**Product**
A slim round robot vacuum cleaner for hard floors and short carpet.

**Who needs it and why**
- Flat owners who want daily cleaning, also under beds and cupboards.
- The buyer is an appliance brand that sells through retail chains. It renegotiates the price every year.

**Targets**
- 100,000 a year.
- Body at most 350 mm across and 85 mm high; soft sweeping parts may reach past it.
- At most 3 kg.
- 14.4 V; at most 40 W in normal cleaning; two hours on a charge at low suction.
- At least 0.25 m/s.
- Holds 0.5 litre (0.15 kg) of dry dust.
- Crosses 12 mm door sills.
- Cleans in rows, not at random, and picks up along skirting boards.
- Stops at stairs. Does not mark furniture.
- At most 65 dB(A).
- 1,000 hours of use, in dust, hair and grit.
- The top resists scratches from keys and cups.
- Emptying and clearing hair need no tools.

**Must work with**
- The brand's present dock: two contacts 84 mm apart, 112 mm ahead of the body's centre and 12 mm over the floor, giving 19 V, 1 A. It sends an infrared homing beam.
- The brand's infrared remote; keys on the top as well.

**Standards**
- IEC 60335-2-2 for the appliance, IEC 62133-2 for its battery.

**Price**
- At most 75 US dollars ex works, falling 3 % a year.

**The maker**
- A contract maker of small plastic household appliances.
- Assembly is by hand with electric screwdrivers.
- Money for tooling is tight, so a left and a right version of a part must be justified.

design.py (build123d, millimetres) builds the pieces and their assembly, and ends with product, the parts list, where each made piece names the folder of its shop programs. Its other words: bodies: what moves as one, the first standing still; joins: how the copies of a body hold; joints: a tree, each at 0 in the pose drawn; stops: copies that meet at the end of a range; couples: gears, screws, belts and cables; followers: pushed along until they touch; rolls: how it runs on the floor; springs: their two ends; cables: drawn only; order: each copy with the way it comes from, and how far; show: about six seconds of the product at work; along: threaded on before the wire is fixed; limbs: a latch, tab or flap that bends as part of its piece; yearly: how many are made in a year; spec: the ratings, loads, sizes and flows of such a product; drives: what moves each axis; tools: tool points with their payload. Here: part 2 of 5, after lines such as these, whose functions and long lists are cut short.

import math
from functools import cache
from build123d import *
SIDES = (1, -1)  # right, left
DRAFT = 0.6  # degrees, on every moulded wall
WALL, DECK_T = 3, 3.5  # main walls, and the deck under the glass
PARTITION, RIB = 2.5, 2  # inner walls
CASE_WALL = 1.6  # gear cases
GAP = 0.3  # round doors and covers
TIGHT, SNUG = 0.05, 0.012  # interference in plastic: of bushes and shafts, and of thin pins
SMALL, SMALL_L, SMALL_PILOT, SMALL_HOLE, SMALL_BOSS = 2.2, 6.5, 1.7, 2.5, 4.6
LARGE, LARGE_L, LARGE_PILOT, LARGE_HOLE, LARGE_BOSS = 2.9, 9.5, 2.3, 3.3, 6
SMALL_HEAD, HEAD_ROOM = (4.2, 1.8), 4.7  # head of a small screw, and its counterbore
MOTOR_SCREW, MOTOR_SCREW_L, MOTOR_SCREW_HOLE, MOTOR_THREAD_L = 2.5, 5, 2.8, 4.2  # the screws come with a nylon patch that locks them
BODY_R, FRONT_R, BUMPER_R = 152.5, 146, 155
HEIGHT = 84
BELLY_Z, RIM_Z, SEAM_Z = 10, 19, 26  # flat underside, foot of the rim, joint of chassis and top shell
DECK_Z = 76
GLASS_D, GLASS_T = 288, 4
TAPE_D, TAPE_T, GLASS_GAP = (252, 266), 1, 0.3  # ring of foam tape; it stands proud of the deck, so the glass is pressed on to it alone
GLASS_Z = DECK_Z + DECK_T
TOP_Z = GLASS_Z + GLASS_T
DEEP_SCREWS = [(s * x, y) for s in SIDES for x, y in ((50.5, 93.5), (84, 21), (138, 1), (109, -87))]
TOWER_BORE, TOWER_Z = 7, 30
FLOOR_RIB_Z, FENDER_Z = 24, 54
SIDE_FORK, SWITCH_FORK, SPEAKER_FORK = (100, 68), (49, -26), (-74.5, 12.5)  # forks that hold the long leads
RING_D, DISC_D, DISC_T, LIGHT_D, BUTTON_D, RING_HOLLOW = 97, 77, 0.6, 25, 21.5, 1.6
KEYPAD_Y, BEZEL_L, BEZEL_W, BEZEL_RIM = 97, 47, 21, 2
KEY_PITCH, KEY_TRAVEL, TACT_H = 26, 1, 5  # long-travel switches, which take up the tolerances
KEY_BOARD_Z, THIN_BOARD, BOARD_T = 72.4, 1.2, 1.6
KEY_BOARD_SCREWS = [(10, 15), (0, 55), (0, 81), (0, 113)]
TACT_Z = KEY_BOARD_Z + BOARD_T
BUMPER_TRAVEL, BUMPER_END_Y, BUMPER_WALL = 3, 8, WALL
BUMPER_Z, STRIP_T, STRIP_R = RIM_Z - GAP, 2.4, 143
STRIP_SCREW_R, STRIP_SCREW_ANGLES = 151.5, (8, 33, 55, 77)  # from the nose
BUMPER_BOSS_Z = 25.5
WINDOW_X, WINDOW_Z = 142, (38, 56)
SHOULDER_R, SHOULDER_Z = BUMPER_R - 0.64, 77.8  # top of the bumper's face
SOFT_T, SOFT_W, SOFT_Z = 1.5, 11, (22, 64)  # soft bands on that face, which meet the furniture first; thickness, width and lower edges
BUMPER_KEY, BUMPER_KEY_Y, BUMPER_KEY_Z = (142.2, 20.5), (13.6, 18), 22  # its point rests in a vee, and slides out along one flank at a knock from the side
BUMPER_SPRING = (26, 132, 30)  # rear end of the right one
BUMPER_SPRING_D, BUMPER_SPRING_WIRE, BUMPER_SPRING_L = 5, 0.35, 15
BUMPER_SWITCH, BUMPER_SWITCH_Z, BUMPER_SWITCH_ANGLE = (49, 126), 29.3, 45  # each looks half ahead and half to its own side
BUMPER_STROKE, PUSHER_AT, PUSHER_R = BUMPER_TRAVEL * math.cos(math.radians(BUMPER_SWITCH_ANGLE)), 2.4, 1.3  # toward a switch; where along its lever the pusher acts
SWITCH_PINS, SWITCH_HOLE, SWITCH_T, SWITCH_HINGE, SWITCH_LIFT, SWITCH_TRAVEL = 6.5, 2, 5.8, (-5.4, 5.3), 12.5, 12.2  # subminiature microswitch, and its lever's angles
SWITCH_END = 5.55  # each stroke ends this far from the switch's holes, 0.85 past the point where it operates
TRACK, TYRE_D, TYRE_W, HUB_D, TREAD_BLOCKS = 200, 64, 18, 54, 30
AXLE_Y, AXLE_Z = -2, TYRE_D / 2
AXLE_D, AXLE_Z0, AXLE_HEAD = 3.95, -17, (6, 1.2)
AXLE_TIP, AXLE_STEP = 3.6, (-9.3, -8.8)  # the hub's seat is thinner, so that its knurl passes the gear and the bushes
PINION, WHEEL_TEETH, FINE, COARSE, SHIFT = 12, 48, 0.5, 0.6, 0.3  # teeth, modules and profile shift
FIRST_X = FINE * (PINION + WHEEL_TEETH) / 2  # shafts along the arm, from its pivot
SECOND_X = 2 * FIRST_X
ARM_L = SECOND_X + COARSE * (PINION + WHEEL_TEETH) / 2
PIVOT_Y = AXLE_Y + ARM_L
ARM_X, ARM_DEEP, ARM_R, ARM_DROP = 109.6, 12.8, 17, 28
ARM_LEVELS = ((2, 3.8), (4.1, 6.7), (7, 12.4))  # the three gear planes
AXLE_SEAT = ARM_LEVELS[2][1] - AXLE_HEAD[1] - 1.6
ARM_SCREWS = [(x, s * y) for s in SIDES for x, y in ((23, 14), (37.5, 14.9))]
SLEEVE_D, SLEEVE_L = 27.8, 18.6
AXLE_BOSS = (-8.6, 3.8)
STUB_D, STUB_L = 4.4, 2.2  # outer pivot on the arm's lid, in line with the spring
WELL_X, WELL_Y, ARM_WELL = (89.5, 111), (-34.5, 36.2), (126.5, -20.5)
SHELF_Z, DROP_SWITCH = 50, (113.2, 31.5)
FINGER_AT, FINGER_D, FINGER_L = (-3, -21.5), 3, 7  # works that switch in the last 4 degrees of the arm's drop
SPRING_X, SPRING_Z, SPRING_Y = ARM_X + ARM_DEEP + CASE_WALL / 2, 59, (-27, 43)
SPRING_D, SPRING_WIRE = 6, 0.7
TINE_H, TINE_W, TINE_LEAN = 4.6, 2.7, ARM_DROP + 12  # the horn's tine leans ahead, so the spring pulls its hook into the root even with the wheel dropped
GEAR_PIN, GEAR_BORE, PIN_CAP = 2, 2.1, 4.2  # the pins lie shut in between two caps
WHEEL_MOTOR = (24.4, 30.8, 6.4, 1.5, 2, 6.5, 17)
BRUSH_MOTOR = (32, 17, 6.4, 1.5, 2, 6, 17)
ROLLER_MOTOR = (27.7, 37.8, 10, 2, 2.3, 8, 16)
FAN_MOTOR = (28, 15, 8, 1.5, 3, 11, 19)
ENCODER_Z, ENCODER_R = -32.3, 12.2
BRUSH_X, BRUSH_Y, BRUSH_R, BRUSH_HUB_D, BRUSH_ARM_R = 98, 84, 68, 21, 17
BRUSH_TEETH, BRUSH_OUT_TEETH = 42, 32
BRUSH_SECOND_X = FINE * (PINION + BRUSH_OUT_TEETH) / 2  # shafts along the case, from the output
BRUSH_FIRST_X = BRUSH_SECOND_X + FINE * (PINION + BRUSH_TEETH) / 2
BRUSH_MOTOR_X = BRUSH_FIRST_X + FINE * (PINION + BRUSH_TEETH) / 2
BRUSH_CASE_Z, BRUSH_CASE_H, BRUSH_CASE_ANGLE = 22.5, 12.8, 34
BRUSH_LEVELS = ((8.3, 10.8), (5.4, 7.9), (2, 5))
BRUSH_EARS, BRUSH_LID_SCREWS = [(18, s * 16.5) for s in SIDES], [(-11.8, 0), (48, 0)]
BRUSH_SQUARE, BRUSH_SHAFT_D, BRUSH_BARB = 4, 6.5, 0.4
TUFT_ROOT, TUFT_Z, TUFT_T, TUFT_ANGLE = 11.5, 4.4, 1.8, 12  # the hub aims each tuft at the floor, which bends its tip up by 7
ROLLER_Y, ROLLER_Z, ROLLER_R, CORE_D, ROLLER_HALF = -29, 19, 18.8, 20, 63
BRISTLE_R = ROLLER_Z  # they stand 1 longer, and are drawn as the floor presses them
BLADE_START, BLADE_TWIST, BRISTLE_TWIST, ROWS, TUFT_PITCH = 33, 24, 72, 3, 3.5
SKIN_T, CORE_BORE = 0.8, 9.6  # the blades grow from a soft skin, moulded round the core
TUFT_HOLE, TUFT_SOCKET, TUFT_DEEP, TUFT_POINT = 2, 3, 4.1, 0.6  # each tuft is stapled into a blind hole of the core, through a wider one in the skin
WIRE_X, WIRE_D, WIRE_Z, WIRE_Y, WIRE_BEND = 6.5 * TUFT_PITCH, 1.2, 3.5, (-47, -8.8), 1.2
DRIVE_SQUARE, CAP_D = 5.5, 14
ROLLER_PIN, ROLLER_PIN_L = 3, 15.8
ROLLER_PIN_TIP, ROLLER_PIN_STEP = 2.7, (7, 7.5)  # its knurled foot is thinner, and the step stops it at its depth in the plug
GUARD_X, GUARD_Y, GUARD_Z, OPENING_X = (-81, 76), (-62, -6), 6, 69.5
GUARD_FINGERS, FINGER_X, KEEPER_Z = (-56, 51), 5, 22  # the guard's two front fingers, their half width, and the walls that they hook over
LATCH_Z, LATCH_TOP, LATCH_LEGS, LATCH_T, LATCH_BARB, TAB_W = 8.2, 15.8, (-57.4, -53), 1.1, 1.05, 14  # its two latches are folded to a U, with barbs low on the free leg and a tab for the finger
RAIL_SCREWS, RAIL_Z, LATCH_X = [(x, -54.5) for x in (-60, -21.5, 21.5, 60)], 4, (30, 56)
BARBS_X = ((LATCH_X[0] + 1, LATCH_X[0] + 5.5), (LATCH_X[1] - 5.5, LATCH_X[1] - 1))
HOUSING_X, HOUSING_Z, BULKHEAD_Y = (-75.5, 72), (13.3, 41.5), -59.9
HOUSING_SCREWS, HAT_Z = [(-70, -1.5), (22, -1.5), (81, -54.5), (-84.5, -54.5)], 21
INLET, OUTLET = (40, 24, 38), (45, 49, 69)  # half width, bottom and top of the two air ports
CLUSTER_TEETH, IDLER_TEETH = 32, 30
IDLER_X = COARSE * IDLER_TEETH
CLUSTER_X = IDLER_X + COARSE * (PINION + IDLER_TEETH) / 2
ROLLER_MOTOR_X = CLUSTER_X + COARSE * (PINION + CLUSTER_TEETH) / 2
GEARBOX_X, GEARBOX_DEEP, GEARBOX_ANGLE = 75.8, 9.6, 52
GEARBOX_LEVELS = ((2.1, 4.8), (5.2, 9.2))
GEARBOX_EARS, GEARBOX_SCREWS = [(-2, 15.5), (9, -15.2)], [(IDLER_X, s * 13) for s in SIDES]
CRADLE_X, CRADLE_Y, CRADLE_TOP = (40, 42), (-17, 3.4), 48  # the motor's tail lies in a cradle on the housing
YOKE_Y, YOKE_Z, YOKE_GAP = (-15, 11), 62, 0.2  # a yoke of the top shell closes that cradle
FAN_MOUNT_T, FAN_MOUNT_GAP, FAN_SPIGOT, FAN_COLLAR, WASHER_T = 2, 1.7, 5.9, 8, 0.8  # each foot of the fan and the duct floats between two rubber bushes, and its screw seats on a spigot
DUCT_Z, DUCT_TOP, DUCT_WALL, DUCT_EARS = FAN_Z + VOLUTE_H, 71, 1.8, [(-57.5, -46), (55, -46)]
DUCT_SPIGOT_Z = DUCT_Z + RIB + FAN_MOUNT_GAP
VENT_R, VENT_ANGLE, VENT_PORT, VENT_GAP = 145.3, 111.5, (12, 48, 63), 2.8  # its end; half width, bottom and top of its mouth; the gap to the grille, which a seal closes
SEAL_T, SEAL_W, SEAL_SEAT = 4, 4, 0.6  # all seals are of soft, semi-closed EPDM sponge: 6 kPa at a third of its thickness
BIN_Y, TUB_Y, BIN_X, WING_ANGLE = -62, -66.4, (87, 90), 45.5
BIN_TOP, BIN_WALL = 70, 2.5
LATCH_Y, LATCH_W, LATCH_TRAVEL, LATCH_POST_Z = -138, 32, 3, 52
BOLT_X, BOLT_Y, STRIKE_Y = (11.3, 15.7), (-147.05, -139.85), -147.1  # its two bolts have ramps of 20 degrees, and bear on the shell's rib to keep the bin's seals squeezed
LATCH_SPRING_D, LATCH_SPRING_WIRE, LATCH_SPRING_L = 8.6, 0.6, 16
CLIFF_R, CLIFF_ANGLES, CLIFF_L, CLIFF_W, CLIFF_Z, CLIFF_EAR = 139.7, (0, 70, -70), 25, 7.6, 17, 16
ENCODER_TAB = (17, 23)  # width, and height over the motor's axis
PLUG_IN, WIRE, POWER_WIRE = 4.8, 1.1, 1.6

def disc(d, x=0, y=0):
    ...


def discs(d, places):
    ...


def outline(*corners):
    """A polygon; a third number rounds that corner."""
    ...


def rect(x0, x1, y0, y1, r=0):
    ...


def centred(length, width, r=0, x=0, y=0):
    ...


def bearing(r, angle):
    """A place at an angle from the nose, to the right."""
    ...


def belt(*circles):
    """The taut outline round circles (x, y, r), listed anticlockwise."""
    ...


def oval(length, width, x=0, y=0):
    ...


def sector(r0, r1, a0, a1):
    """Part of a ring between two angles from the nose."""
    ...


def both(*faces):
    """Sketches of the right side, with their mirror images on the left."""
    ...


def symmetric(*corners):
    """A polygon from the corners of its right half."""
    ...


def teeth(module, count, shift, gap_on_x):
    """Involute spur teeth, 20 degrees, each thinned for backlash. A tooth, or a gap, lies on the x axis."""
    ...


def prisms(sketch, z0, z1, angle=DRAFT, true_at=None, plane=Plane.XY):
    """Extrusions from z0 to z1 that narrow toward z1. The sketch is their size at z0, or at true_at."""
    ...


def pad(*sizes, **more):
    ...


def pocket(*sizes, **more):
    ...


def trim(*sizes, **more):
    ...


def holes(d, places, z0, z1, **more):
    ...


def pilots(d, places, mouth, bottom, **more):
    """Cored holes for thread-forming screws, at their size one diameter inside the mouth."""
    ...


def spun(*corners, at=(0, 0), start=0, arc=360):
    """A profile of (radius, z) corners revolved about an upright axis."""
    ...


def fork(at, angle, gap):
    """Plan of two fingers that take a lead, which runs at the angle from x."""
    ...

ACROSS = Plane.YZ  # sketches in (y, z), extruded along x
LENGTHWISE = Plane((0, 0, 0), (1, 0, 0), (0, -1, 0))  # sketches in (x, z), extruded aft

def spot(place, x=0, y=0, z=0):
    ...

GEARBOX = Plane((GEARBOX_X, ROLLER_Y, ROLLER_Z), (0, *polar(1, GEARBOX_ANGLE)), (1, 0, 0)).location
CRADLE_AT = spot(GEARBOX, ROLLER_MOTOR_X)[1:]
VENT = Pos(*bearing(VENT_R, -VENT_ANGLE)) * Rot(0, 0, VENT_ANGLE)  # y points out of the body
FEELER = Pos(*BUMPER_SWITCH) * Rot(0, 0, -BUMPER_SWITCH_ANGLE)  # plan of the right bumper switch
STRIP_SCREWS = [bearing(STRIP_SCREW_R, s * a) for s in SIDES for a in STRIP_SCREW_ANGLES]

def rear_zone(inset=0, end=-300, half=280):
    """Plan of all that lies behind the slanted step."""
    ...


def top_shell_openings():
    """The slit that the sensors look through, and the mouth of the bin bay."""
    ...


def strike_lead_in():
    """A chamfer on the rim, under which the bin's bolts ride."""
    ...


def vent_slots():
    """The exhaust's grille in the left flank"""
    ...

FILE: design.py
def make_top_shell():
    lean = lambda z: (z - SEAM_Z) * math.tan(math.radians(DRAFT))
    zone = lambda inset: prisms(rear_zone(inset), SEAM_Z - 2, HEIGHT + 1, true_at=SEAM_Z)[0]
    r = BODY_R - 0.1
    skin = spun((0, SEAM_Z), (r, SEAM_Z), (r - lean(77.5), 77.5, 3), (147, TOP_Z, 1.5), (0, TOP_Z), start=90)
    buried = Pos(0, 0, -1) * skin  # ribs under the hollow rim run up into its wall, so that the core draws
    with BuildPart() as shell:
        pad(disc(2 * FRONT_R), SEAM_Z, TOP_Z)
        add(skin & zone(0))
        pocket(disc(2 * (FRONT_R - WALL)), SEAM_Z - 1, DECK_Z)
        add(spun((0, SEAM_Z - 1), (r - WALL, SEAM_Z - 1), (r - WALL - lean(DECK_Z), DECK_Z), (146.8, GLASS_Z + 0.5), (146, GLASS_Z + 0.5), (145.7, DECK_Z), (0, DECK_Z), start=90) & zone(PARTITION), mode=Mode.SUBTRACT)
        add(top_shell_openings(), mode=Mode.SUBTRACT)
        pocket(disc(GLASS_D + 0.8), HEIGHT, GLASS_Z, true_at=GLASS_Z)
        pocket(disc(GLASS_D + 0.8) - disc(RING_D + 0.2) - oval(BEZEL_L + 0.2, BEZEL_W + 0.2, 0, KEYPAD_Y), GLASS_Z, GLASS_Z - GLASS_GAP, 0)
        # Bosses, cored from under the glass, and ribs
        pad(discs(LARGE_BOSS, DEEP_SCREWS), DECK_Z + 1, TOWER_Z, true_at=TOWER_Z)
        pad(discs(SMALL_BOSS, KEY_BOARD_SCREWS), DECK_Z + 1, TACT_Z)
        pad(both(rect(74, 75.6, -124, -66)), DECK_Z + 1, BIN_TOP + BIN_WALL + 0.2, true_at=BIN_TOP + BIN_WALL)  # they hold the bin down
        add(prisms(rect(-LATCH_W / 2 - 0.5, LATCH_W / 2 + 0.5, -150, STRIKE_Y), GLASS_Z + 1, BIN_TOP + BIN_WALL + 0.2, true_at=BIN_TOP + BIN_WALL)[0] & buried)  # it catches the bin's latch
        land, foot = VENT_PORT[0] + SEAL_W + 1, VENT_PORT[1] - SEAL_W  # a flat land for the exhaust's seal, with a ramp that wipes over it
        slope = outline((VENT_GAP - 0.25, GLASS_Z), (VENT_GAP + 0.14, foot), (VENT_GAP + 1.6, foot - 4), (VENT_GAP + 2, foot - 4), (VENT_GAP + 2, GLASS_Z))
        add(VENT * (prisms(slope, -land - 1, land + 1, 0, plane=ACROSS)[0] & prisms(centred(2 * land, 20), GLASS_Z, foot - 5, true_at=DECK_Z + 1)[0]) & buried)
        add([*strike_lead_in(), *vent_slots()], mode=Mode.SUBTRACT)
        pad([*both(rect(24, 25.6, -54, 140), rect(25, 139, 29, 30.6), rect(25, 118, 78, 79.6), rect(114, 115.6, -88, 85), rect(58, 59.6, 30, 130)), rect(-137, 137, -42, -40.4),
             *(rect(-x, x, y, y + 1.6) for x, y in ((122, -76), (104, -102), (74.5, -124)))], DECK_Z + 1, DECK_Z - RIB)
        (a, b), c, (d, e), p = WELL_X, WELL_Y[0] - 0.5, ARM_WELL, PARTITION  # these meet the chassis' dirt walls round the wheels
        pad(both(rect(d + 0.5, d + 0.5 + p, e + 7, 24), outline((a - 2, c), (a - 2, c - p), (b + 0.5 + p, c - p), (b + 0.5 + p, e - 1), (b + 0.5, e - 1), (b + 0.5, c))), DECK_Z + 1, FENDER_Z + GAP, true_at=FENDER_Z)
        pad(both(rect(114, 115.6, -12, AXLE_Y + 3)), DECK_Z + 1, AXLE_Z + ARM_R + WALL + 0.1, true_at=DECK_Z)  # these back the stops of the arms
        pad(both(rect(114, 115.6, DROP_SWITCH[1] + 0.5, DROP_SWITCH[1] + 4)), DECK_Z + 1, SHELF_Z + SWITCH_T + 0.1, true_at=DECK_Z)  # these hold the four microswitches on their pegs
        pad(both(centred(2, 3, 0, BUMPER_SWITCH[0] + 1, BUMPER_SWITCH[1] - 1.4)), DECK_Z + 1, BUMPER_SWITCH_Z + SWITCH_T + 0.1, true_at=BUMPER_SWITCH_Z + SWITCH_T)
        pad(rect(*CRADLE_X, *YOKE_Y), DECK_Z + 1, YOKE_Z)
        holes(ROLLER_MOTOR[0] + 2 * YOKE_GAP, [CRADLE_AT], CRADLE_X[0] - 1, CRADLE_X[1] + 1, plane=ACROSS)
        pocket(disc(TAPE_D[1] + 1) - disc(TAPE_D[0] - 1), GLASS_Z + 1, GLASS_Z - TAPE_T, 0)
        pocket(discs(3.8, DEEP_SCREWS), GLASS_Z + 1, TOWER_Z + 12, true_at=GLASS_Z)
        pilots(LARGE_PILOT, DEEP_SCREWS, TOWER_Z, TOWER_Z + 10)
        pilots(SMALL_PILOT, KEY_BOARD_SCREWS, TACT_Z, GLASS_Z + 1)
        pocket([disc(LIGHT_D + 3), oval(BEZEL_L - 2, BEZEL_W - 2 * BEZEL_RIM, 0, KEYPAD_Y)], DECK_Z - 1, GLASS_Z + 1, 0)
        pocket(centred(2.3, BEZEL_W - 1.6, 0, 0, KEYPAD_Y), GLASS_Z + 1, GLASS_Z - 1.02, 0)  # bed of the keypad's pivots
    return shell.part


def make_top_plate():
    with BuildPart() as glass:
        pad(disc(GLASS_D), 0, GLASS_T, 0)
        chamfer(glass.edges().group_by(Axis.Z)[-1], 0.5)
        pocket([disc(RING_D + 1), oval(BEZEL_L + 0.6, BEZEL_W + 0.6, 0, KEYPAD_Y)], -1, GLASS_T + 1, 0)
    return glass.part


def make_glass_tape():
    with BuildPart() as tape:
        pad(disc(TAPE_D[1]) - disc(TAPE_D[0]), 0, TAPE_T, 0)
    return tape.part


def make_centre_ring():
    r, top, seat, z = RING_D / 2, HEIGHT - GLASS_Z, HEIGHT - GLASS_Z - DISC_T, RING_HOLLOW
    with BuildPart() as ring:
        add(spun((LIGHT_D / 2 + 0.05, z), (30, z), (30.1, 0), (31.6, 0), (31.7, z), (r - 3, z), (r - 2.9, 0), (r, 0), (r - 0.05, top - 0.7), (r - 1.4, top - 0.3), (r - 1.6, top - 0.6), (r - 2.2, top - 0.6), (r - 2.4, top),
                 (DISC_D / 2 + 0.15, top), (DISC_D / 2 + 0.15, seat), (LIGHT_D / 2 + 0.05, seat)))
    return ring.part


def make_centre_disc():
    with BuildPart() as plate:
        pad(disc(DISC_D) - disc(LIGHT_D + 0.2), 0, DISC_T, 0)
    return plate.part


def make_light_ring():
    r, top = LIGHT_D / 2, HEIGHT - GLASS_Z
    with BuildPart() as ring:
        add(spun((BUTTON_D / 2 + 0.12, 0.2), (r + 1.3, 0.2), (r + 1.3, RING_HOLLOW), (r, RING_HOLLOW), (r, top - 0.4), (r - 0.5, top), (BUTTON_D / 2 + 0.16, top)))
    return ring.part


def make_power_button():
    r, top, foot = BUTTON_D / 2, HEIGHT - GLASS_Z - 0.1, TACT_Z + TACT_H - GLASS_Z
    with BuildPart() as button:
        add(spun((0, foot), (1.6, foot), (1.7, top - 1.6), (r - 1.36, top - 1.6), (r - 1.3, -0.9), (r + 1.2, -0.9), (r + 1.2, 0.2), (r, 0.2), (r - 0.05, top, 0.6), (0, top)))
    return button.part


def make_keypad_bezel():
    top = HEIGHT - GLASS_Z
    with BuildPart() as bezel:
        pad(oval(BEZEL_L, BEZEL_W), 0, top)
        pocket(oval(BEZEL_L - 2 * BEZEL_RIM, BEZEL_W - 2 * BEZEL_RIM), top + 1, -1, true_at=0)
        chamfer(bezel.edges().group_by(Axis.Z)[-1], 0.5)
        pocket(centred(2.3, BEZEL_W - 1.6), -1, 1.1, 0)  # over the keypad's pivots
    return bezel.part


def make_keypad():
    """A rocker on two pivots: the left end calls the dock, the right end spot cleaning."""
    length, width, top = BEZEL_L - 2 * BEZEL_RIM - 0.8, BEZEL_W - 2 * BEZEL_RIM - 0.4, HEIGHT - GLASS_Z - 0.4
    with BuildPart() as key:
        pad(oval(length, width), 0, top)
        pocket(oval(length - 2.6, width - 2.6), -1, top - 1.5)
        pad(discs(2.6, [(s * KEY_PITCH / 2, 0) for s in SIDES]), top - 1, TACT_Z + TACT_H - GLASS_Z)
        for s in SIDES:
            pad(disc(2), s * (width / 2 - 1.1), s * (BEZEL_W / 2 - 1.25), 0, plane=LENGTHWISE)
    return key.part


# Bumper

def window_opening():
    (z0, z1), r = WINDOW_Z, BUMPER_R - 1.3
    return spun((r - 3, z0 - 0.9), (r + 2, z0 + 0.3), (r + 2, z1 - 0.3), (r - 3, z1 + 0.9), start=5, arc=170) & prisms(rect(-WINDOW_X, WINDOW_X, z0 - 5, z1 + 5), -40, -170, 1, true_at=-57, plane=LENGTHWISE)[0]


def make_bumper():
    r, w, z, top = BUMPER_R, BUMPER_WALL, BUMPER_Z, TOP_Z - 0.3
    inside = lambda x: math.sqrt((r - w / 2) ** 2 - x * x)
    with BuildPart() as bumper:
        add(spun((r - w, z), (r, z), (SHOULDER_R, SHOULDER_Z, 3), (150.2, top, 1.5), (145, top), (145, top - 1.5), (149.1, top - 2.6), (SHOULDER_R - w, SHOULDER_Z - 1), arc=180))
        trim(rect(-160, 160, BUMPER_END_Y, 160), z - 1, HEIGHT, true_at=z)
        pocket(belt(*((x * BUMPER_TRAVEL, y * BUMPER_TRAVEL, FRONT_R + 0.05) for x, y in ((0.5, 0.5), (0, 1), (-0.5, 0.5)))), DECK_Z, HEIGHT, 0)  # room to give aft and to both sides
        add(window_opening(), mode=Mode.SUBTRACT)
        # Bosses for the strips, keys at the ends, rests, switch pushers and spring pegs
        pad(discs(SMALL_BOSS, STRIP_SCREWS), BUMPER_BOSS_Z, z)
        pilots(SMALL_PILOT, STRIP_SCREWS, z, BUMPER_BOSS_Z - 1)
        (x, y), (y0, y1) = (BUMPER_KEY[0], BUMPER_KEY[1] - 0.05), BUMPER_KEY_Y
        pad(both(outline((x - y + y1, y0), (r - 1.8, y0), (r - 1.8, y1), (x + y - y1, y1), (x, y, 0.5), (x - y + y1, y1))), BUMPER_KEY_Z + 0.1, BUMPER_BOSS_Z, 0)
        x, y, _ = spot(FEELER, PUSHER_AT, SWITCH_END + BUMPER_STROKE + PUSHER_R)  # its upper half presses the lever, its lower half lands on the pedestal
        nose = prisms(both(belt((x, y, PUSHER_R), (x, inside(x + 2) - 1, PUSHER_R + 0.25))), SEAM_Z, SEAM_Z + 10, 0)
        add(Compound(nose) & prisms(rect(-100, 100, SEAM_Z + 0.5, BUMPER_SWITCH_Z + SWITCH_T - 1), -r, 2 - y, 1, true_at=-y, plane=LENGTHWISE)[0])
        x, y, high = BUMPER_SPRING
        for sketch, root, tip in (([rect(65, 67.5, SEAM_Z + 0.1, SEAM_Z + 6.6)], inside(67), 126.5), ([disc(BUMPER_SPRING_D - 1.3, x, high)], inside(x + 2), y + BUMPER_SPRING_L - 5),
                                  ([centred(BUMPER_SPRING_D + 0.6, 1.6, 0, x, high), centred(1.6, BUMPER_SPRING_D + 0.6, 0, x, high)], inside(x + 2), y + BUMPER_SPRING_L)):
            pad(both(*sketch), -root, -tip, 1, true_at=-tip, plane=LENGTHWISE)
    return bumper.part


def make_bumper_window():
    (z0, z1), r = WINDOW_Z, BUMPER_R - 1.3
    with BuildPart() as window:
        add(spun((r - 0.95, z0 - 0.33), (r + 1.05, z0 + 0.15), (r + 0.85, z1 - 0.12), (r - 0.75, z1 + 0.28), start=5, arc=170))
        trim(rect(-WINDOW_X + 0.15, WINDOW_X - 0.15, 60, 170), z0 - 1, z1 + 1, true_at=z0)
    return window.part

def bumper_band(z0):
    """A soft strip, glued round the bumper's face."""
    z1 = z0 + SOFT_W
    face = lambda z: BUMPER_R + 0.03 + (SHOULDER_R - BUMPER_R) * (z - BUMPER_Z) / (SHOULDER_Z - BUMPER_Z)
    with BuildPart() as band:
        add(spun((face(z0), z0), (face(z0) + SOFT_T, z0), (face(z1) + SOFT_T, z1), (face(z1), z1), start=4, arc=172))
    return band.part


def make_lower_bumper_band():
    return bumper_band(SOFT_Z[0])


def make_upper_bumper_band():
    return bumper_band(SOFT_Z[1])


def make_bumper_strip_right():
    z0, z1 = BUMPER_Z - STRIP_T, BUMPER_Z
    with BuildPart() as strip:
        add(spun((STRIP_R, z0 + 0.5), (STRIP_R + 0.6, z0), (BUMPER_R - 1.3, z0), (BUMPER_R, z1 - 0.8), (BUMPER_R, z1), (STRIP_R, z1), arc=90))
        trim(outline((0.1, 20), (120, BUMPER_END_Y + 7), (BUMPER_R + 2, BUMPER_END_Y - 0.4), (160, 160), (0.1, 160)), z0 - 1, z1 + 1, 0)
        notch = lambda half, deep: symmetric((half + 4, -8), (half, deep, 2))
        notches = lambda more: [Pos(0, CLIFF_R) * notch(14 + more, 7.6 + more), Pos(*bearing(CLIFF_R, 70.6)) * Rot(0, 0, -70.6) * notch(16 + more, 7.2 + more), sector(130, 145.5 + more, 38.5 - more / 2.5, 61.5 + more / 2.5)]
        pocket(notches(0), z0 - 1, z1 + 1, 0)
        screws = [p for p in STRIP_SCREWS if p[0] > 0]
        lands = [sector(STRIP_SCREW_R - 3.4, BUMPER_R + 2, a - 2, a + 2) for a in STRIP_SCREW_ANGLES]
        pocket(sector(STRIP_R + 2, BUMPER_R + 1, -1, 86).cut(*notches(1.6), *lands), z0 - 1, z0 + 0.5, 0)  # leaves a lip along the inner edge, and a land round each screw
        holes(HEAD_ROOM - 0.2, screws, z0 - 1, z0 + 1.1)
        holes(SMALL_HOLE, screws, z0, z1 + 1)
    return strip.part


def make_bumper_strip_left():
    with BuildPart() as strip:
        add(make_bumper_strip_right())
        mirror(about=Plane.YZ, mode=Mode.REPLACE)
    return strip.part


# Motors and gears

def motor_can(sizes, cap=0, terminals=3.5, tail=False):
    """Front face on z = 0, can below, screws and terminals along y. cap: if not 0, the rear boss and the terminals are left out."""
    d, length, boss, boss_h, shaft, _, screws = sizes
    with BuildPart() as can:
        pad(disc(d), 0, -length, 0)
        fillet(can.edges().group_by(Axis.Z)[-1], 0.8)
        pad(disc(boss), 0, boss_h, 0)
        if not cap:
            pad(disc(boss), -length, -length - 1.2, 0)
            pad([centred(2, 0.4, 0, 0, s * d * 0.38) for s in SIDES], -length, -length - terminals, 0)
        holes(shaft + 0.06, [(0, 0)], boss_h + 1, -length - 2 if tail else 2 - length)
        holes(MOTOR_SCREW, [(0, s * screws / 2) for s in SIDES], 1, -MOTOR_THREAD_L)
    return can.part


def motor_rotor(sizes, tail=0):
    """The end that takes the pinion or impeller is knurled; it is drawn plain"""
    _, length, _, _, d, out, _ = sizes
    with BuildPart() as shaft:
        pad(disc(d), -length - tail if tail else 2.1 - length, out, 0)
        chamfer(shaft.edges().filter_by(GeomType.CIRCLE), 0.2)
    return shaft.part


def make_wheel_motor():
    return motor_can(WHEEL_MOTOR, tail=True)


def make_wheel_motor_shaft():
    return motor_rotor(WHEEL_MOTOR, tail=7.5)


def make_brush_motor():
    return motor_can(BRUSH_MOTOR, cap=3)


def make_brush_motor_cap():
    d, length = BRUSH_MOTOR[:2]
    with BuildPart() as cap:
        pad(disc(d - 0.4), -length, -length - 3, 0)
        pad(disc(7), -length - 3, -length - 4, 0)
        pad([centred(2, 0.5, 0, 0, s * 10) for s in SIDES], -length - 3, -length - 5.5, 0)
    return cap.part


def make_brush_motor_shaft():
    return motor_rotor(BRUSH_MOTOR)


def make_roller_motor():
    return motor_can(ROLLER_MOTOR)


def make_roller_motor_shaft():
    return motor_rotor(ROLLER_MOTOR)


def make_fan_motor():
    with BuildPart() as motor:
        add(motor_can(FAN_MOTOR, cap=1))
        pad(centred(8, 9, 1, FAN_MOTOR[0] / 2), 2.5 - FAN_MOTOR[1], 5.5 - FAN_MOTOR[1], 0)  # the lead leaves its driver here
    return motor.part


def make_fan_motor_shaft():
    return motor_rotor(FAN_MOTOR)


def pinion(module, high, shaft):
    with BuildPart() as gear:
        pad(teeth(module, PINION, SHIFT, False), 0, high, 0)
        add(spun((0, -1), (shaft / 2 + 0.3, -1), (shaft / 2 + 0.3, 0), ((shaft - TIGHT) / 2, 0.3), ((shaft - TIGHT) / 2, high + 1), (0, high + 1)), mode=Mode.SUBTRACT)
    return gear.part


def cluster(module, count, wheel, small_module, small):
    """A wheel between the heights wheel, with a pinion on top of it that ends at small."""
    with BuildPart() as gear:
        pad(teeth(module, count, -SHIFT, True), *wheel, 0)
        pocket(disc(module * (count - 7)) - disc(small_module * (PINION + 4)), wheel[1], wheel[1] - 0.9, 0)
        pad(teeth(small_module, PINION, SHIFT, False), wheel[1], small, 0)
        holes(GEAR_BORE, [(0, 0)], wheel[0] - 1, small + 1)
    return gear.part


def make_motor_pinion():
    return pinion(FINE, 3, WHEEL_MOTOR[4])


def make_roller_pinion():
    return pinion(COARSE, 2.8, ROLLER_MOTOR[4])


def make_gear_pin():
    return dowel(GEAR_PIN, 14)


def make_short_gear_pin():
    return dowel(GEAR_PIN, 12)


def dowel(d, length, lead=0.2):
    with BuildPart() as pin:
        pad(disc(d), 0, length, 0)
        chamfer(pin.edges().filter_by(GeomType.CIRCLE), lead)
    return pin.part


def bush(bore, d, length):
    with BuildPart() as ring:
        pad(disc(d) - disc(bore), 0, length, 0)
        chamfer(ring.edges().filter_by(GeomType.CIRCLE), 0.2)
    return ring.part


def make_axle_bush():
    return bush(4, 8, 4)


def make_drive_bush():
    return bush(10, 14, 5)


def make_cap_bush():
    return bush(3.04, 6, 4)


# Wheel module, in the arm's place

def arm_outline(inset):
    return belt((0, 7.5, 6 - inset), (0, -7.5, 6 - inset), (ARM_L, 0, ARM_R - inset))


def make_arm_case():
    (a0, a1), (b0, b1), _ = ARM_LEVELS
    with BuildPart() as case:
        pad(arm_outline(0), 0, ARM_DEEP, true_at=ARM_DEEP)
        pocket(arm_outline(1.3), ARM_DEEP + 1, CASE_WALL, true_at=CASE_WALL)
        pad(disc(SLEEVE_D + 3), 0, CASE_WALL, 0)
        pad(disc(SLEEVE_D) - disc(WHEEL_MOTOR[0] + 0.2), 0, -SLEEVE_L)  # holds the motor, and is the arm's pivot
        pad(discs(SMALL_BOSS - 0.4, ARM_SCREWS), 0, ARM_DEEP, true_at=ARM_DEEP)
        pad(disc(11.8, ARM_L), 0, AXLE_BOSS[0], 1.5)
        # Gussets and a ring, inside the hollow hub, carry the axle's boss out to the walls
        pad(disc(2 * ARM_R - 2.4, ARM_L) - disc(2 * ARM_R - 6, ARM_L), 0, -4)
        with BuildPart():
            pad([Pos(ARM_L, 0) * Rot(0, 0, a) * rect(5, ARM_R - 2, -0.9, 0.9) for a in range(0, 360, 45)], 0, AXLE_BOSS[0])
            add(spun((0, 0), (ARM_R - 1.5, 0), (ARM_R - 1.5, -3), (6.5, AXLE_BOSS[0] + 0.3), (0, AXLE_BOSS[0] + 0.3), at=(ARM_L, 0), start=20), mode=Mode.INTERSECT)
        pad(disc(11.6, ARM_L), CASE_WALL, AXLE_BOSS[1], 1.5)
        pad(disc(5, FIRST_X), CASE_WALL, a0 - 0.15, 0)
        pad(disc(4.2, SECOND_X), CASE_WALL, b0 - 0.15)
        pad(discs(PIN_CAP, [(FIRST_X, 0), (SECOND_X, 0)]), 0, -0.8)
        holes(GEAR_PIN - SNUG, [(FIRST_X, 0), (SECOND_X, 0)], 0.2, b0)  # the lid bears their other ends
        pocket(disc(GEAR_PIN, SECOND_X), b0, b0 - 1.5, true_at=b0 - 1.5)
        pocket(disc(5, ARM_L), *AXLE_BOSS, 1.5)
        for end, way in zip(AXLE_BOSS, SIDES):
            add(spun((0, end - way), (4.2, end - way), (4.2, end), (4 - TIGHT / 2, end + 1.2 * way), (4 - TIGHT / 2, end + 4 * way), (0, end + 4 * way), at=(ARM_L, 0)), mode=Mode.SUBTRACT)
        holes(WHEEL_MOTOR[2] + 0.1, [(0, 0)], -1, CASE_WALL + 1)
        holes(MOTOR_SCREW_HOLE, [(0, s * WHEEL_MOTOR[6] / 2) for s in SIDES], -1, CASE_WALL + 1)
        pilots(SMALL_PILOT, ARM_SCREWS, ARM_DEEP, CASE_WALL)
    return case.part


def make_arm_lid_right():
    z0, z1, (_, (_, b1), (_, c1)) = ARM_DEEP, ARM_DEEP + CASE_WALL, ARM_LEVELS
    hook, high = PIVOT_Y - SPRING_Y[1], SPRING_Z - AXLE_Z
    root, seat = hook + 1.1, 0.6 - high
    tip = root - TINE_H * math.tan(math.radians(TINE_LEAN))
    with BuildPart() as lid:
        pad([arm_outline(0), *discs(SMALL_BOSS, ARM_SCREWS)], z0, z1, 0)
        # The horn takes the spring's hook, and carries the finger for the wheel-drop switch
        pad(outline((-5.05, -9), (-5.05, 3 - high, 1), (hook - 1.5, seat), (root, seat), (tip, seat - TINE_H, 0.6), (tip + TINE_W, seat - TINE_H, 0.6), (root + TINE_W, seat), (root + TINE_W, seat + 3), (17, -12)), z0, z1, 0)
        pad(disc(FINGER_D, *FINGER_AT), z0, z0 - FINGER_L, true_at=z0 - 4)
        pad(disc(STUB_D), z1, z1 + STUB_L, 0)
        pad((arm_outline(1.6) - arm_outline(2.6)).intersect(rect(-10, 7, -20, 20))[0], z0, z0 - 1.2, 0)  # lip
        pad(disc(5, FIRST_X), z0, b1 + 0.15)
        pad(disc(5, SECOND_X), z0, c1 + 0.15, 0)
        pad([*discs(PIN_CAP, [(FIRST_X, 0), (SECOND_X, 0)]), belt((-1.5, -7, 0.6), (hook - 2.5, 2 - high, 0.6)), belt((11, -7, 0.6), (hook + 2.6, 2 - high, 0.6))], z1, z1 + 1.2)
        holes(GEAR_PIN + 0.1, [(FIRST_X, 0), (SECOND_X, 0)], b1 - 1, z1)
        holes(SMALL_HOLE, ARM_SCREWS, z0 - 1, z1 + 1)
    return lid.part


def make_arm_lid_left():
    with BuildPart() as lid:
        add(make_arm_lid_right())
        mirror(about=Plane.XZ, mode=Mode.REPLACE)
    return lid.part


def make_first_gear():
    return cluster(FINE, WHEEL_TEETH, ARM_LEVELS[0], FINE, ARM_LEVELS[1][1])


def make_second_gear():
    return cluster(FINE, WHEEL_TEETH, ARM_LEVELS[1], COARSE, ARM_LEVELS[2][1])


def make_axle_gear():
    z0, z1 = ARM_LEVELS[2]
    with BuildPart() as gear:
        pad(teeth(COARSE, WHEEL_TEETH, -SHIFT, True), z0, z1, 0)
        pocket(disc(COARSE * (WHEEL_TEETH - 8)), z1, AXLE_SEAT, 0)
        pad(disc(8.4), z0, AXLE_BOSS[1] + 0.15)
        pocket(disc(COARSE * (WHEEL_TEETH - 8)) - disc(8.4), z0, z0 + 0.4, 0)
        holes(AXLE_D - TIGHT, [(0, 0)], 0, z1)
    return gear.part


def make_axle():
    """Knurled where the gear and the hub sit."""
    seat, r, tip = AXLE_SEAT, AXLE_D / 2, AXLE_TIP / 2
    with BuildPart() as axle:
        add(spun((0, AXLE_Z0), (tip - 0.4, AXLE_Z0), (tip, AXLE_Z0 + 0.6), (tip, AXLE_STEP[0]), (r, AXLE_STEP[1]), (r, seat), (AXLE_HEAD[0] / 2, seat), (AXLE_HEAD[0] / 2, seat + AXLE_HEAD[1], 0.4), (0, seat + AXLE_HEAD[1])))
    return axle.part


TYRE_Z = TRACK / 2 - ARM_X - TYRE_W / 2, TRACK / 2 - ARM_X + TYRE_W / 2


def make_wheel_hub():
    z0, z1 = TYRE_Z
    with BuildPart() as hub:
        pad(disc(HUB_D), z1, z0, 1)
        pocket(disc(HUB_D - 2 * WALL), z1, z0 + 3.2, 1)
        pad(disc(9), z0 + 2, AXLE_BOSS[0] - 0.15)
        pad([Rot(0, 0, a) * rect(4, HUB_D / 2 - 2, -0.7, 0.7) for a in range(0, 360, 60)], z0 + 2, AXLE_BOSS[0] - 1.5)
        bore = (AXLE_TIP - TIGHT) / 2
        add(spun((0, AXLE_Z0 - 0.3), (bore, AXLE_Z0 - 0.3), (bore, AXLE_STEP[0] - 0.2), (bore + 0.5, AXLE_BOSS[0]), (0, AXLE_BOSS[0])), mode=Mode.SUBTRACT)
        pocket(disc(HUB_D - 8) - disc(12), z0 - 1, z0 + 0.5, 0)
    return hub.part


def make_tyre():
    (z0, z1), r, mid = TYRE_Z, TYRE_D / 2, sum(TYRE_Z) / 2
    with BuildPart() as tyre:
        add(spun((HUB_D / 2 - 2, z0), (r - 2.3, z0), (r - 0.4, z0 + 1.8, 2), (r, mid - 1), (r, mid + 1), (r - 0.4, z1 - 1.8, 2), (r - 2.3, z1), (HUB_D / 2 - 2, z1)))
        pocket(disc(HUB_D), z1, z0, 1)
        for row, (start, end) in enumerate(((z0 - 1, mid - 0.9), (z1 + 1, mid + 0.9))):
            groove = prisms(outline((r - 1.8, -1), (r + 1, -1.6), (r + 1, 1.6), (r - 1.8, 1)), start, end)[0]
            with PolarLocations(0, TREAD_BLOCKS, (row + 0.5) * 180 / TREAD_BLOCKS):
                add(groove, mode=Mode.SUBTRACT)
    return tyre.part


def make_encoder_board():
    with BuildPart() as board:
        pad(belt((0, 0, ENCODER_R), *((s * (ENCODER_TAB[0] / 2 - 1), ENCODER_TAB[1] - 1, 1) for s in SIDES)), 0, THIN_BOARD, 0)
        holes(7, [(0, 0)], -1, 2)
        holes(2.3, [(0, s * WHEEL_MOTOR[0] * 0.38) for s in SIDES], -1, 2)
    return board.part


def make_encoder_magnet():
    with BuildPart() as magnet:
        pad(disc(13) - disc(WHEEL_MOTOR[4] + 0.04), 0, 2.5, 0)
    return magnet.part


def make_suspension_spring():
    length, r = SPRING_Y[1] - SPRING_Y[0], (SPRING_D - SPRING_WIRE) / 2
    with BuildPart() as spring:
        pad(disc(SPRING_D) - disc(SPRING_D - 2 * SPRING_WIRE), r + 1.4, length - r - 1.4, 0)
        with Locations((0, 0, r), (0, 0, length - r)):
            Torus(r, SPRING_WIRE / 2, rotation=(90, 0, 0))  # hooks
        trim(disc(2 * SPRING_D), 0, length, 0)
    return spring.part


def make_bumper_spring():
    return coil(BUMPER_SPRING_D, BUMPER_SPRING_WIRE, BUMPER_SPRING_L)


def make_latch_spring():
    return coil(LATCH_SPRING_D, LATCH_SPRING_WIRE, LATCH_SPRING_L)


def coil(d, wire, length):
    with BuildPart() as spring:
        pad(disc(d) - disc(d - 2 * wire), 0, length, 0)
    return spring.part


# Side brush and its drive, in the brush's place

def brush_outline(inset):
    return belt((0, 0, 10.5 - inset), (BRUSH_SECOND_X, -0.1, 13 - inset), (BRUSH_MOTOR_X, 0, 13.4 - inset), (BRUSH_SECOND_X, 0.1, 13 - inset))


def make_brush_case():
    roof, ((_, a1), (_, b1), (_, c1)) = BRUSH_CASE_H - CASE_WALL, BRUSH_LEVELS
    with BuildPart() as case:
        pad(brush_outline(0), BRUSH_CASE_H, CASE_WALL, true_at=CASE_WALL)
        pocket(brush_outline(1.3), 0, roof, true_at=roof)
        pad([belt((x, y, 2.8), (x, y * 0.76, 3.6)).cut(brush_outline(0.8)) for x, y in BRUSH_EARS], BRUSH_CASE_H, roof, 0)
        pad(discs(SMALL_BOSS - 0.2, BRUSH_LID_SCREWS), BRUSH_CASE_H, CASE_WALL, true_at=CASE_WALL)
        pad(disc(5, BRUSH_FIRST_X), roof, a1 + 0.15, 0)
        pad(disc(4, BRUSH_SECOND_X), roof, b1 + 0.15)
        pad(rect(-9.4, -1.8, -0.6, 0.6), roof, c1 + 0.15, true_at=c1)  # keeps the shaft down
        holes(GEAR_PIN + 0.1, [(BRUSH_FIRST_X, 0), (BRUSH_SECOND_X, 0)], b1 - 1, roof + 0.6)
        holes(BRUSH_MOTOR[2] + 0.1, [(BRUSH_MOTOR_X, 0)], roof - 1, BRUSH_CASE_H + 1)
        holes(MOTOR_SCREW_HOLE, [(BRUSH_MOTOR_X, s * BRUSH_MOTOR[6] / 2) for s in SIDES], roof - 1, BRUSH_CASE_H + 1)
        holes(SMALL_HOLE, BRUSH_EARS, roof - 1, BRUSH_CASE_H + 1)
        pilots(SMALL_PILOT, BRUSH_LID_SCREWS, CASE_WALL, roof)
    return case.part


def make_brush_lid():
    (_, a1), (b0, b1), (c0, _) = BRUSH_LEVELS
    with BuildPart() as lid:
        pad([brush_outline(0), *discs(SMALL_BOSS, BRUSH_LID_SCREWS)], 0, CASE_WALL, 0)
        pad((brush_outline(1.5) - brush_outline(2.5)).intersect(rect(BRUSH_FIRST_X - 4, BRUSH_MOTOR_X + 6, -20, 20)), CASE_WALL, CASE_WALL + 1.2, 0)  # lips
        pad(disc(BRUSH_SHAFT_D + 3.6), 0, -7)
        pad(disc(BRUSH_SHAFT_D + 3), CASE_WALL, c0 - 0.15, 0)
        pad(disc(4, BRUSH_SECOND_X), CASE_WALL, b1 - (a1 - b0) - 0.15, 0)
        pad(disc(4, BRUSH_FIRST_X), CASE_WALL, b0 - 0.15)
        pocket(disc(BRUSH_SHAFT_D + 0.2), c0, -8, 0.5)
        pad(discs(PIN_CAP, [(BRUSH_FIRST_X, 0), (BRUSH_SECOND_X, 0)]), 0, -1.4)
        holes(GEAR_PIN - SNUG, [(BRUSH_FIRST_X, 0), (BRUSH_SECOND_X, 0)], -0.4, b0)
        holes(SMALL_HOLE, BRUSH_LID_SCREWS, -1, CASE_WALL + 1)
    return lid.part


def make_brush_gear():
    """Drawn wheel down; it is fitted wheel up."""
    (a0, a1), (b0, _), _ = BRUSH_LEVELS
    return cluster(FINE, BRUSH_TEETH, (0, a1 - a0), FINE, a1 - b0)


def make_brush_shaft():
    """The last gear, with its shaft and the square that the brush pushes on to."""
    z0, z1 = BRUSH_LEVELS[2]
    with BuildPart() as shaft:
        pad(teeth(FINE, BRUSH_OUT_TEETH, -SHIFT, True), z0 + 0.1, z1, 0)
        pad(disc(BRUSH_SHAFT_D), z0 + 0.1, -9.5, 0.5)
        pad(centred(BRUSH_SQUARE, BRUSH_SQUARE, 0.6), -9.5, -16.5, 0.5)
        pad(symmetric((BRUSH_SQUARE / 2 - 0.2, -13), (BRUSH_SQUARE / 2 + BRUSH_BARB, -13.6), (BRUSH_SQUARE / 2 - 0.2, -15.6)), -1.2, 1.2, 0, plane=LENGTHWISE)  # barbs, which snap into a groove of the soft hub
        pocket(disc(3), z1 + 1, -8, true_at=z1)
    return shaft.part


BRUSH_HUB_Z = 2.2, 7


def make_brush_hub():
    z0, z1 = BRUSH_HUB_Z
    r, seat = BRUSH_HUB_D / 2, BRUSH_CASE_Z - 9.5
    with BuildPart() as hub:
        add(spun((0, z0), (r - 5, z0 + 0.2, 12), (r - 0.1, z0 + 1.8, 1.5), (r, z1), (0, z1)))
        with PolarLocations(0, 3):
            add(prisms(outline((7, -5.2), (BRUSH_ARM_R, -3.6, 0.6), (BRUSH_ARM_R, 3.6, 0.6), (7, 5.2)), z1, z0, 2))
        pocket(disc(BRUSH_HUB_D - 3.4), z1 + 1, z1 - 2.2, 0)
        pad(disc(9), z1 - 2.2, seat)
        pocket(centred(BRUSH_SQUARE + 0.2, BRUSH_SQUARE + 0.2, 0.6), seat + 1, seat - 7.6, 0.5, true_at=seat)  # a sliding fit, with a groove for the barbs
        pocket(centred(BRUSH_SQUARE + 2 * BRUSH_BARB + 0.1, BRUSH_SQUARE + 2 * BRUSH_BARB + 0.1, 1), seat - 3.7, seat - 5.8, 0)
        pocket(disc(3.6), z0 - 1, z0 + 0.3, 0)
        with PolarLocations(0, 3):
            add(make_tuft(), mode=Mode.SUBTRACT)
    return hub.part


@cache
def make_tuft():
    """A bundle of bristles that fans out. It is straight when free, and is drawn as the floor bends it"""
    root, strands, width, slope = TUFT_ROOT, 6, (4.6, 10), math.tan(math.radians(TUFT_ANGLE))
    side = lambda z, floor: [(root - 1, z + slope), (root + (z - floor) / slope, floor, 130), (BRUSH_R + 1, floor)]
    edge = lambda k, x: (k / strands - 0.5) * (width[0] + (width[1] - width[0]) * (x - BRUSH_ARM_R) / (BRUSH_R - BRUSH_ARM_R))
    comb = [(root, edge(0, BRUSH_ARM_R)), (BRUSH_ARM_R + 1, edge(0, BRUSH_ARM_R))]
    for k in range(strands):
        comb += [(BRUSH_R, edge(k + 0.08, BRUSH_R)), (BRUSH_R, edge(k + 0.92, BRUSH_R)), (BRUSH_ARM_R + 8, edge(k + 1, BRUSH_ARM_R + 8))]
    comb[-1:] = [(BRUSH_ARM_R + 1, edge(strands, BRUSH_ARM_R)), (root, edge(strands, BRUSH_ARM_R))]
    with BuildPart() as tuft:
        pad(outline(*comb), 0, 8, 0)
        trim(outline(*side(TUFT_Z, 0.03), *side(TUFT_Z + TUFT_T, 1.5)[::-1]), -8, 8, 0, plane=LENGTHWISE)
    return tuft.part


# Main roller, about its own axis

def tuft_places():
    """Three chevron rows, with gaps at the guard's wires. Origin on the skin, z outward."""
    along = [x for x in ((k + 0.5) * TUFT_PITCH for k in range(round(ROLLER_HALF / TUFT_PITCH))) if abs(x - WIRE_X) > 1]
    return [Pos(s * x, 0) * Rot(-BLADE_START - BLADE_TWIST - BRISTLE_TWIST * x / ROLLER_HALF - 360 / ROWS * row, 0, 0) * Pos(0, 0, CORE_D / 2) for row in range(ROWS) for x in along for s in SIDES]


def roller_core(drilled):
    x, r = ROLLER_HALF + 0.5, CORE_D / 2 - SKIN_T
    with BuildPart() as core:
        pad(disc(2 * r), -x, x, 0, plane=ACROSS)
        add(Rot(0, 90, 0) * spun((0, x), (r, x), (13, x + 0.4), (13.05, x + 3.6), (11.8, x + 3.6), (11.6, x + 1.8), (0, x + 1.8)))  # hair shield
        pad(disc(14.2) - disc(11.6), x + 1, GEARBOX_X - 6, plane=ACROSS)  # thrust ring on the drive's bush, which it also keeps in
        pad(Rot(0, 0, 45) * centred(DRIVE_SQUARE - 0.1, DRIVE_SQUARE - 0.1, 0.6), x + 1, x + 9, true_at=GEARBOX_X - 6.5, plane=ACROSS)  # the drive gear's socket turns it by this square
        pocket(disc(CORE_BORE), -x - 1, x - 0.5, 0.5, true_at=-x, plane=ACROSS)
        pocket(disc(2.4), x - 1, x + 7.5, plane=ACROSS)
        if drilled:
            add(each(spun((0, -TUFT_DEEP - TUFT_POINT), (TUFT_HOLE / 2, -TUFT_DEEP), (TUFT_HOLE / 2, 1), (0, 1)), tuft_places()), mode=Mode.SUBTRACT)
    return core.part


def make_roller_core():
    return roller_core(True)


def make_roller_plug():
    """z points out of the roller's left end."""
    bore, pin, tip = (CORE_BORE - 0.06) / 2, (ROLLER_PIN - SNUG) / 2, (ROLLER_PIN_TIP - TIGHT) / 2
    with BuildPart() as plug:
        add(spun((pin, ROLLER_PIN_STEP[1] - 6), (tip, ROLLER_PIN_STEP[0] - 6), (tip, -6), (0, -6), (0, -7.4), (bore - 0.5, -7.4), (bore - 0.07, -6.8), (bore, 0), (13, 0), (12.95, 3.6), (11.8, 3.6), (11.6, 1.8), (3, 1.8), (2.8, 4), (pin, 4)))
    return plug.part


def make_roller_pin():
    """It has no head, so that a hand can slide the cap off."""
    r, tip = ROLLER_PIN / 2, ROLLER_PIN_TIP / 2
    with BuildPart() as pin:
        add(spun((0, 0), (tip - 0.4, 0), (tip, 0.6), (tip, ROLLER_PIN_STEP[0]), (r, ROLLER_PIN_STEP[1]), (r, ROLLER_PIN_L - 0.4), (r - 0.4, ROLLER_PIN_L), (0, ROLLER_PIN_L)))
    return pin.part


def make_roller_cap():
    """z points out of the roller's left end. Its flats keep it from turning."""
    with BuildPart() as cap:
        pad(outline((-CAP_D / 2, -CAP_D / 2, 2), (CAP_D / 2, -CAP_D / 2, 2), (CAP_D / 2, CAP_D / 2, 2), (-CAP_D / 2, CAP_D / 2, 2)), 1.5, 9)
        pad(disc(22), 0, 1.6, 0)
        pocket(centred(CAP_D - 3, CAP_D - 3, 1), 10, 1.6, true_at=9)
        pad(disc(8.8), 1.5, 5.3)
        holes(6 - TIGHT, [(0, 0)], -1, 4)
        holes(ROLLER_PIN + 0.6, [(0, 0)], 3, 6)
    return cap.part


def chevron(section, twist):
    """A section swept along z from the middle both ways, turning by twist about the x direction."""
    one = Solid.extrude_linear_with_rotation(Rot(0, 0, -twist / 2) * section, (0, 0, 0), (0, 0, ROLLER_HALF), twist)
    return [one, one.mirror(Plane.XY)]


def along_roller(section, row):
    """A section, x outward, swept along the roller as one blade runs."""
    return [Rot(0, -90, 0) * Rot(0, 0, BLADE_START + BLADE_TWIST / 2 + 360 / ROWS * row) * one for one in chevron(section, BLADE_TWIST)]


def roller_blades(drilled):
    r = CORE_D / 2
    section = outline((r - 0.5, -1.7), (r + 1.8, -0.75), (ROLLER_R, -0.5), (ROLLER_R, 0.5), (r + 1.8, 0.75), (r - 0.5, 1.7))
    with BuildPart() as skin:
        pad(disc(CORE_D) - disc(CORE_D - 2 * SKIN_T), -ROLLER_HALF, ROLLER_HALF, 0, plane=ACROSS)
        for row in range(ROWS):
            add(along_roller(section, row))
        for s in SIDES:  # notches that pass the guard's wires
            pocket(disc(50) - disc(28), s * (WIRE_X - 1.6), s * (WIRE_X + 1.6), 0, plane=ACROSS)
        if drilled:
            add(each(prisms(disc(TUFT_SOCKET), 3, -2, 0)[0], tuft_places()), mode=Mode.SUBTRACT)
    return skin.part


def make_roller_blades():
    return roller_blades(True)


def make_roller_tuft():
    """Origin on the skin, z outward."""
    root, tip = TUFT_HOLE / 2 + 0.04, BRISTLE_R - CORE_D / 2 - 0.1
    with BuildPart() as tuft:
        add(spun((0, -TUFT_DEEP - TUFT_POINT), (root, -TUFT_DEEP), (root, -SKIN_T), (TUFT_PITCH / 2 - 0.15, tip), (0, tip)))
    return tuft.part


# Roller housing and drive

def port(sizes, more=0):
    half, z0, z1 = sizes
    return centred(2 * (half + more), z1 - z0 + 2 * more, (6.5 if sizes == INLET else 1.5) + more, 0, (z0 + z1) / 2)


def hood(inset):
    (x0, x1), (z0, z1) = HOUSING_X, HOUSING_Z
    box = prisms(rect(x0 + inset, x1 - inset, BULKHEAD_Y - 1 + 1.28 * inset, GUARD_Y[1] - 0.4 - inset), z0 - inset, z1 - inset, true_at=z0)[0]
    return box.fillet(22.2 - inset, [box.edges().group_by(Axis.Z)[-1].sort_by(Axis.Y)[-1]])


def housing_notches():
    """For the roller's cap on the left, for its drive on the right, and for the guard's fingers in front."""
    x0, x1 = HOUSING_X
    hook = prisms([rect(x - FINGER_X - 0.8, x + FINGER_X + 0.8, GUARD_Y[1] - 6, GUARD_Y[1] + 1) for x in GUARD_FINGERS], HOUSING_Z[0] - 1, KEEPER_Z + 4.5, 3, true_at=KEEPER_Z)
    cap = Pos(ROLLER_Y, 0) * symmetric((CAP_D / 2 + 0.4, 5), (CAP_D / 2 + 0.1, ROLLER_Z + CAP_D / 2 + 0.1, 2))
    return [*prisms(cap, x0 - 1, x0 + 4, 0, plane=ACROSS), *prisms(belt((ROLLER_Y, ROLLER_Z, 8.6), (ROLLER_Y, 0, 9)), x1 - 4, x1 + 1, 0, plane=ACROSS), *hook]


def bulkhead_ports():
    """The two air ports with the seats of their seals, and the windows for the guard's barbs."""
    windows = both(*(rect(a - 0.4, b + 0.4, LATCH_Z - 0.1, LATCH_Z + 3.2) for a, b in BARBS_X))
    return [*prisms([port(INLET), port(OUTLET), *windows], -BULKHEAD_Y + 1, -BULKHEAD_Y - 3, 0, plane=LENGTHWISE),
            *prisms([port(INLET, SEAL_W + 0.2), port((*OUTLET[:2], OUTLET[2] + 1), SEAL_W + 0.2)], -BULKHEAD_Y + 1, -BULKHEAD_Y - SEAL_SEAT, 0, plane=LENGTHWISE)]


def make_roller_housing():
    (x0, x1), (z0, z1) = HOUSING_X, HOUSING_Z
    ears = [spot(GEARBOX, *p)[1:] for p in GEARBOX_EARS]
    with BuildPart() as housing:
        add(hood(0))
        pad(rect(-BIN_X[0], BIN_X[0] - 0.6, BULKHEAD_Y - 1, BULKHEAD_Y + 2.3), z0, OUTLET[2] + 5)  # bulkhead of the bin bay
        pad([*both(rect(63.8, 65.5, BULKHEAD_Y + 1, BULKHEAD_Y + 9))], z1 - 1, OUTLET[2] + 1)
        pad([*(belt((x, y, 5), (x, y - 6, 5)) for x, y in HOUSING_SCREWS[:2]), *discs(10, HOUSING_SCREWS[2:])], z0, HAT_Z + RIB)
        pad(discs(FAN_SPIGOT + 2.8, DUCT_EARS), z1 - 1, DUCT_Z - FAN_MOUNT_GAP, true_at=DUCT_Z - FAN_MOUNT_GAP)
        pad(discs(FAN_SPIGOT, DUCT_EARS), z1 - 1, DUCT_SPIGOT_Z, true_at=DUCT_SPIGOT_Z)
        pad(both(rect(LATCH_X[0] - 1, LATCH_X[1] + 1, BULKHEAD_Y - 1, BULKHEAD_Y + 2.3)), z0, RAIL_Z + 2.4)  # aprons that the guard's latches catch in
        pad(fork(SWITCH_FORK, -25, 2 * POWER_WIRE + 0.8), z1 - 2, z1 + 7, true_at=z1 + 2)
        pad(discs(SMALL_BOSS, ears), x1 - 1, GEARBOX_X, plane=ACROSS)
        pad(rect(*CRADLE_X, *CRADLE_Y), z0, CRADLE_TOP)
        holes(ROLLER_MOTOR[0] + 0.1, [CRADLE_AT], CRADLE_X[0] - 1, CRADLE_X[1] + 1, plane=ACROSS)
        add(hood(PARTITION), mode=Mode.SUBTRACT)
        pocket(rect(-100, 100, BULKHEAD_Y - 5, BULKHEAD_Y), 0, HEIGHT, 0)
        pocket(discs(LARGE_BOSS + 0.3, HOUSING_SCREWS), z0 - 1, HAT_Z, true_at=HAT_Z)
        holes(LARGE_HOLE, HOUSING_SCREWS, HAT_Z - 1, HAT_Z + RIB + 1)
        pilots(LARGE_PILOT, DUCT_EARS, DUCT_SPIGOT_Z, z1 - 1.2)
        pilots(SMALL_PILOT, ears, GEARBOX_X, GEARBOX_X - 5.6, plane=ACROSS)
        add([*housing_notches(), *bulkhead_ports()], mode=Mode.SUBTRACT)
    return housing.part


def seal(sizes):
    with BuildPart() as foam:
        pad(Pos(0, -(sizes[1] + sizes[2]) / 2) * (port(sizes, SEAL_W) - port(sizes)), 0, SEAL_T, 0)
    return foam.part


def make_inlet_seal():
    return seal(INLET)


def make_outlet_seal():
    return seal(OUTLET)


def make_vent_seal():
    return seal(VENT_PORT)


def gearbox_outline(inset):
    return belt((0, 0, 11.8 - inset), (CLUSTER_X, -0.1, 12.7 - inset), (ROLLER_MOTOR_X, 0, 13 - inset), (CLUSTER_X, 0.1, 12.7 - inset))


def make_roller_gear_case():
    (a0, _), (b0, _) = GEARBOX_LEVELS
    with BuildPart() as case:
        pad(gearbox_outline(0), 0, GEARBOX_DEEP, true_at=GEARBOX_DEEP)
        pad([belt((x, y, 2.8), (x, y * 0.6, 4)) for x, y in GEARBOX_EARS], 0, CASE_WALL, 0)
        pad(discs(SMALL_BOSS - 0.2, GEARBOX_SCREWS), 0, GEARBOX_DEEP, true_at=GEARBOX_DEEP)
        pocket(gearbox_outline(1.3), GEARBOX_DEEP + 1, CASE_WALL, true_at=CASE_WALL)
        pad(discs(SMALL_BOSS - 0.3, GEARBOX_SCREWS), CASE_WALL, GEARBOX_DEEP, true_at=GEARBOX_DEEP)
        pad(disc(17.2), 0, -5.6, 1.5)
        pad(disc(13), CASE_WALL, b0 - 0.15)
        pad(disc(4.4, IDLER_X), CASE_WALL, b0 - 0.15, true_at=b0)
        pad(disc(5, CLUSTER_X), CASE_WALL, a0 - 0.15, 0)
        add(spun((0, -7), (7.2, -7), (7.2, -5.6), (7 - TIGHT / 2, -3.4), (7 - TIGHT / 2, -0.6), (5.3, -0.6), (5.4, b0), (0, b0)), mode=Mode.SUBTRACT)
        pad(disc(PIN_CAP, IDLER_X), 0, -1)  # the motor's face caps the other pin
        holes(GEAR_PIN - SNUG, [(IDLER_X, 0), (CLUSTER_X, 0)], 0, b0)
        holes(ROLLER_MOTOR[2] + 0.1, [(ROLLER_MOTOR_X, 0)], -1, CASE_WALL + 1)
        holes(MOTOR_SCREW_HOLE, [(ROLLER_MOTOR_X, s * ROLLER_MOTOR[6] / 2) for s in SIDES], -1, CASE_WALL + 1)
        holes(SMALL_HOLE, GEARBOX_EARS, -1, CASE_WALL + 1)
        pilots(SMALL_PILOT, GEARBOX_SCREWS, GEARBOX_DEEP, CASE_WALL)
    return case.part

def make_roller_gear_lid():
    z0, z1 = GEARBOX_DEEP, GEARBOX_DEEP + CASE_WALL
    with BuildPart() as lid:
        pad([gearbox_outline(0), *discs(SMALL_BOSS, GEARBOX_SCREWS)], z0, z1, 0)
        pad((gearbox_outline(1.45) - gearbox_outline(2.45)).intersect(rect(CLUSTER_X - 2, 70, -20, 20))[0], z0, z0 - 1.5, 0)  # lip
        pad(discs(6, [(0, 0), (IDLER_X, 0), (CLUSTER_X, 0)]), z0, GEARBOX_LEVELS[1][1] + 0.15, 0)
        pad(discs(PIN_CAP, [(IDLER_X, 0), (CLUSTER_X, 0)]), z1, z1 + 1.8)
        holes(GEAR_PIN + 0.1, [(IDLER_X, 0), (CLUSTER_X, 0)], z0 - 1, z1 + 0.9)
        holes(3.2, [(0, 0)], z0 - 1, z1 + 1)
        holes(SMALL_HOLE, GEARBOX_SCREWS, z0 - 1, z1 + 1)
    return lid.part


def make_roller_cluster_gear():
    return cluster(COARSE, CLUSTER_TEETH, GEARBOX_LEVELS[0], COARSE, GEARBOX_LEVELS[1][1])


def make_roller_idler():
    z0, z1 = GEARBOX_LEVELS[1]
    with BuildPart() as gear:
        pad(teeth(COARSE, IDLER_TEETH, -SHIFT, True), z0, z1, 0)
        for start, end in ((z0, z0 + 1.1), (z1, z1 - 1.1)):
            pocket(disc(13) - disc(5.5), start, end, 0)
        holes(GEAR_BORE, [(0, 0)], z0 - 1, z1 + 1)
    return gear.part
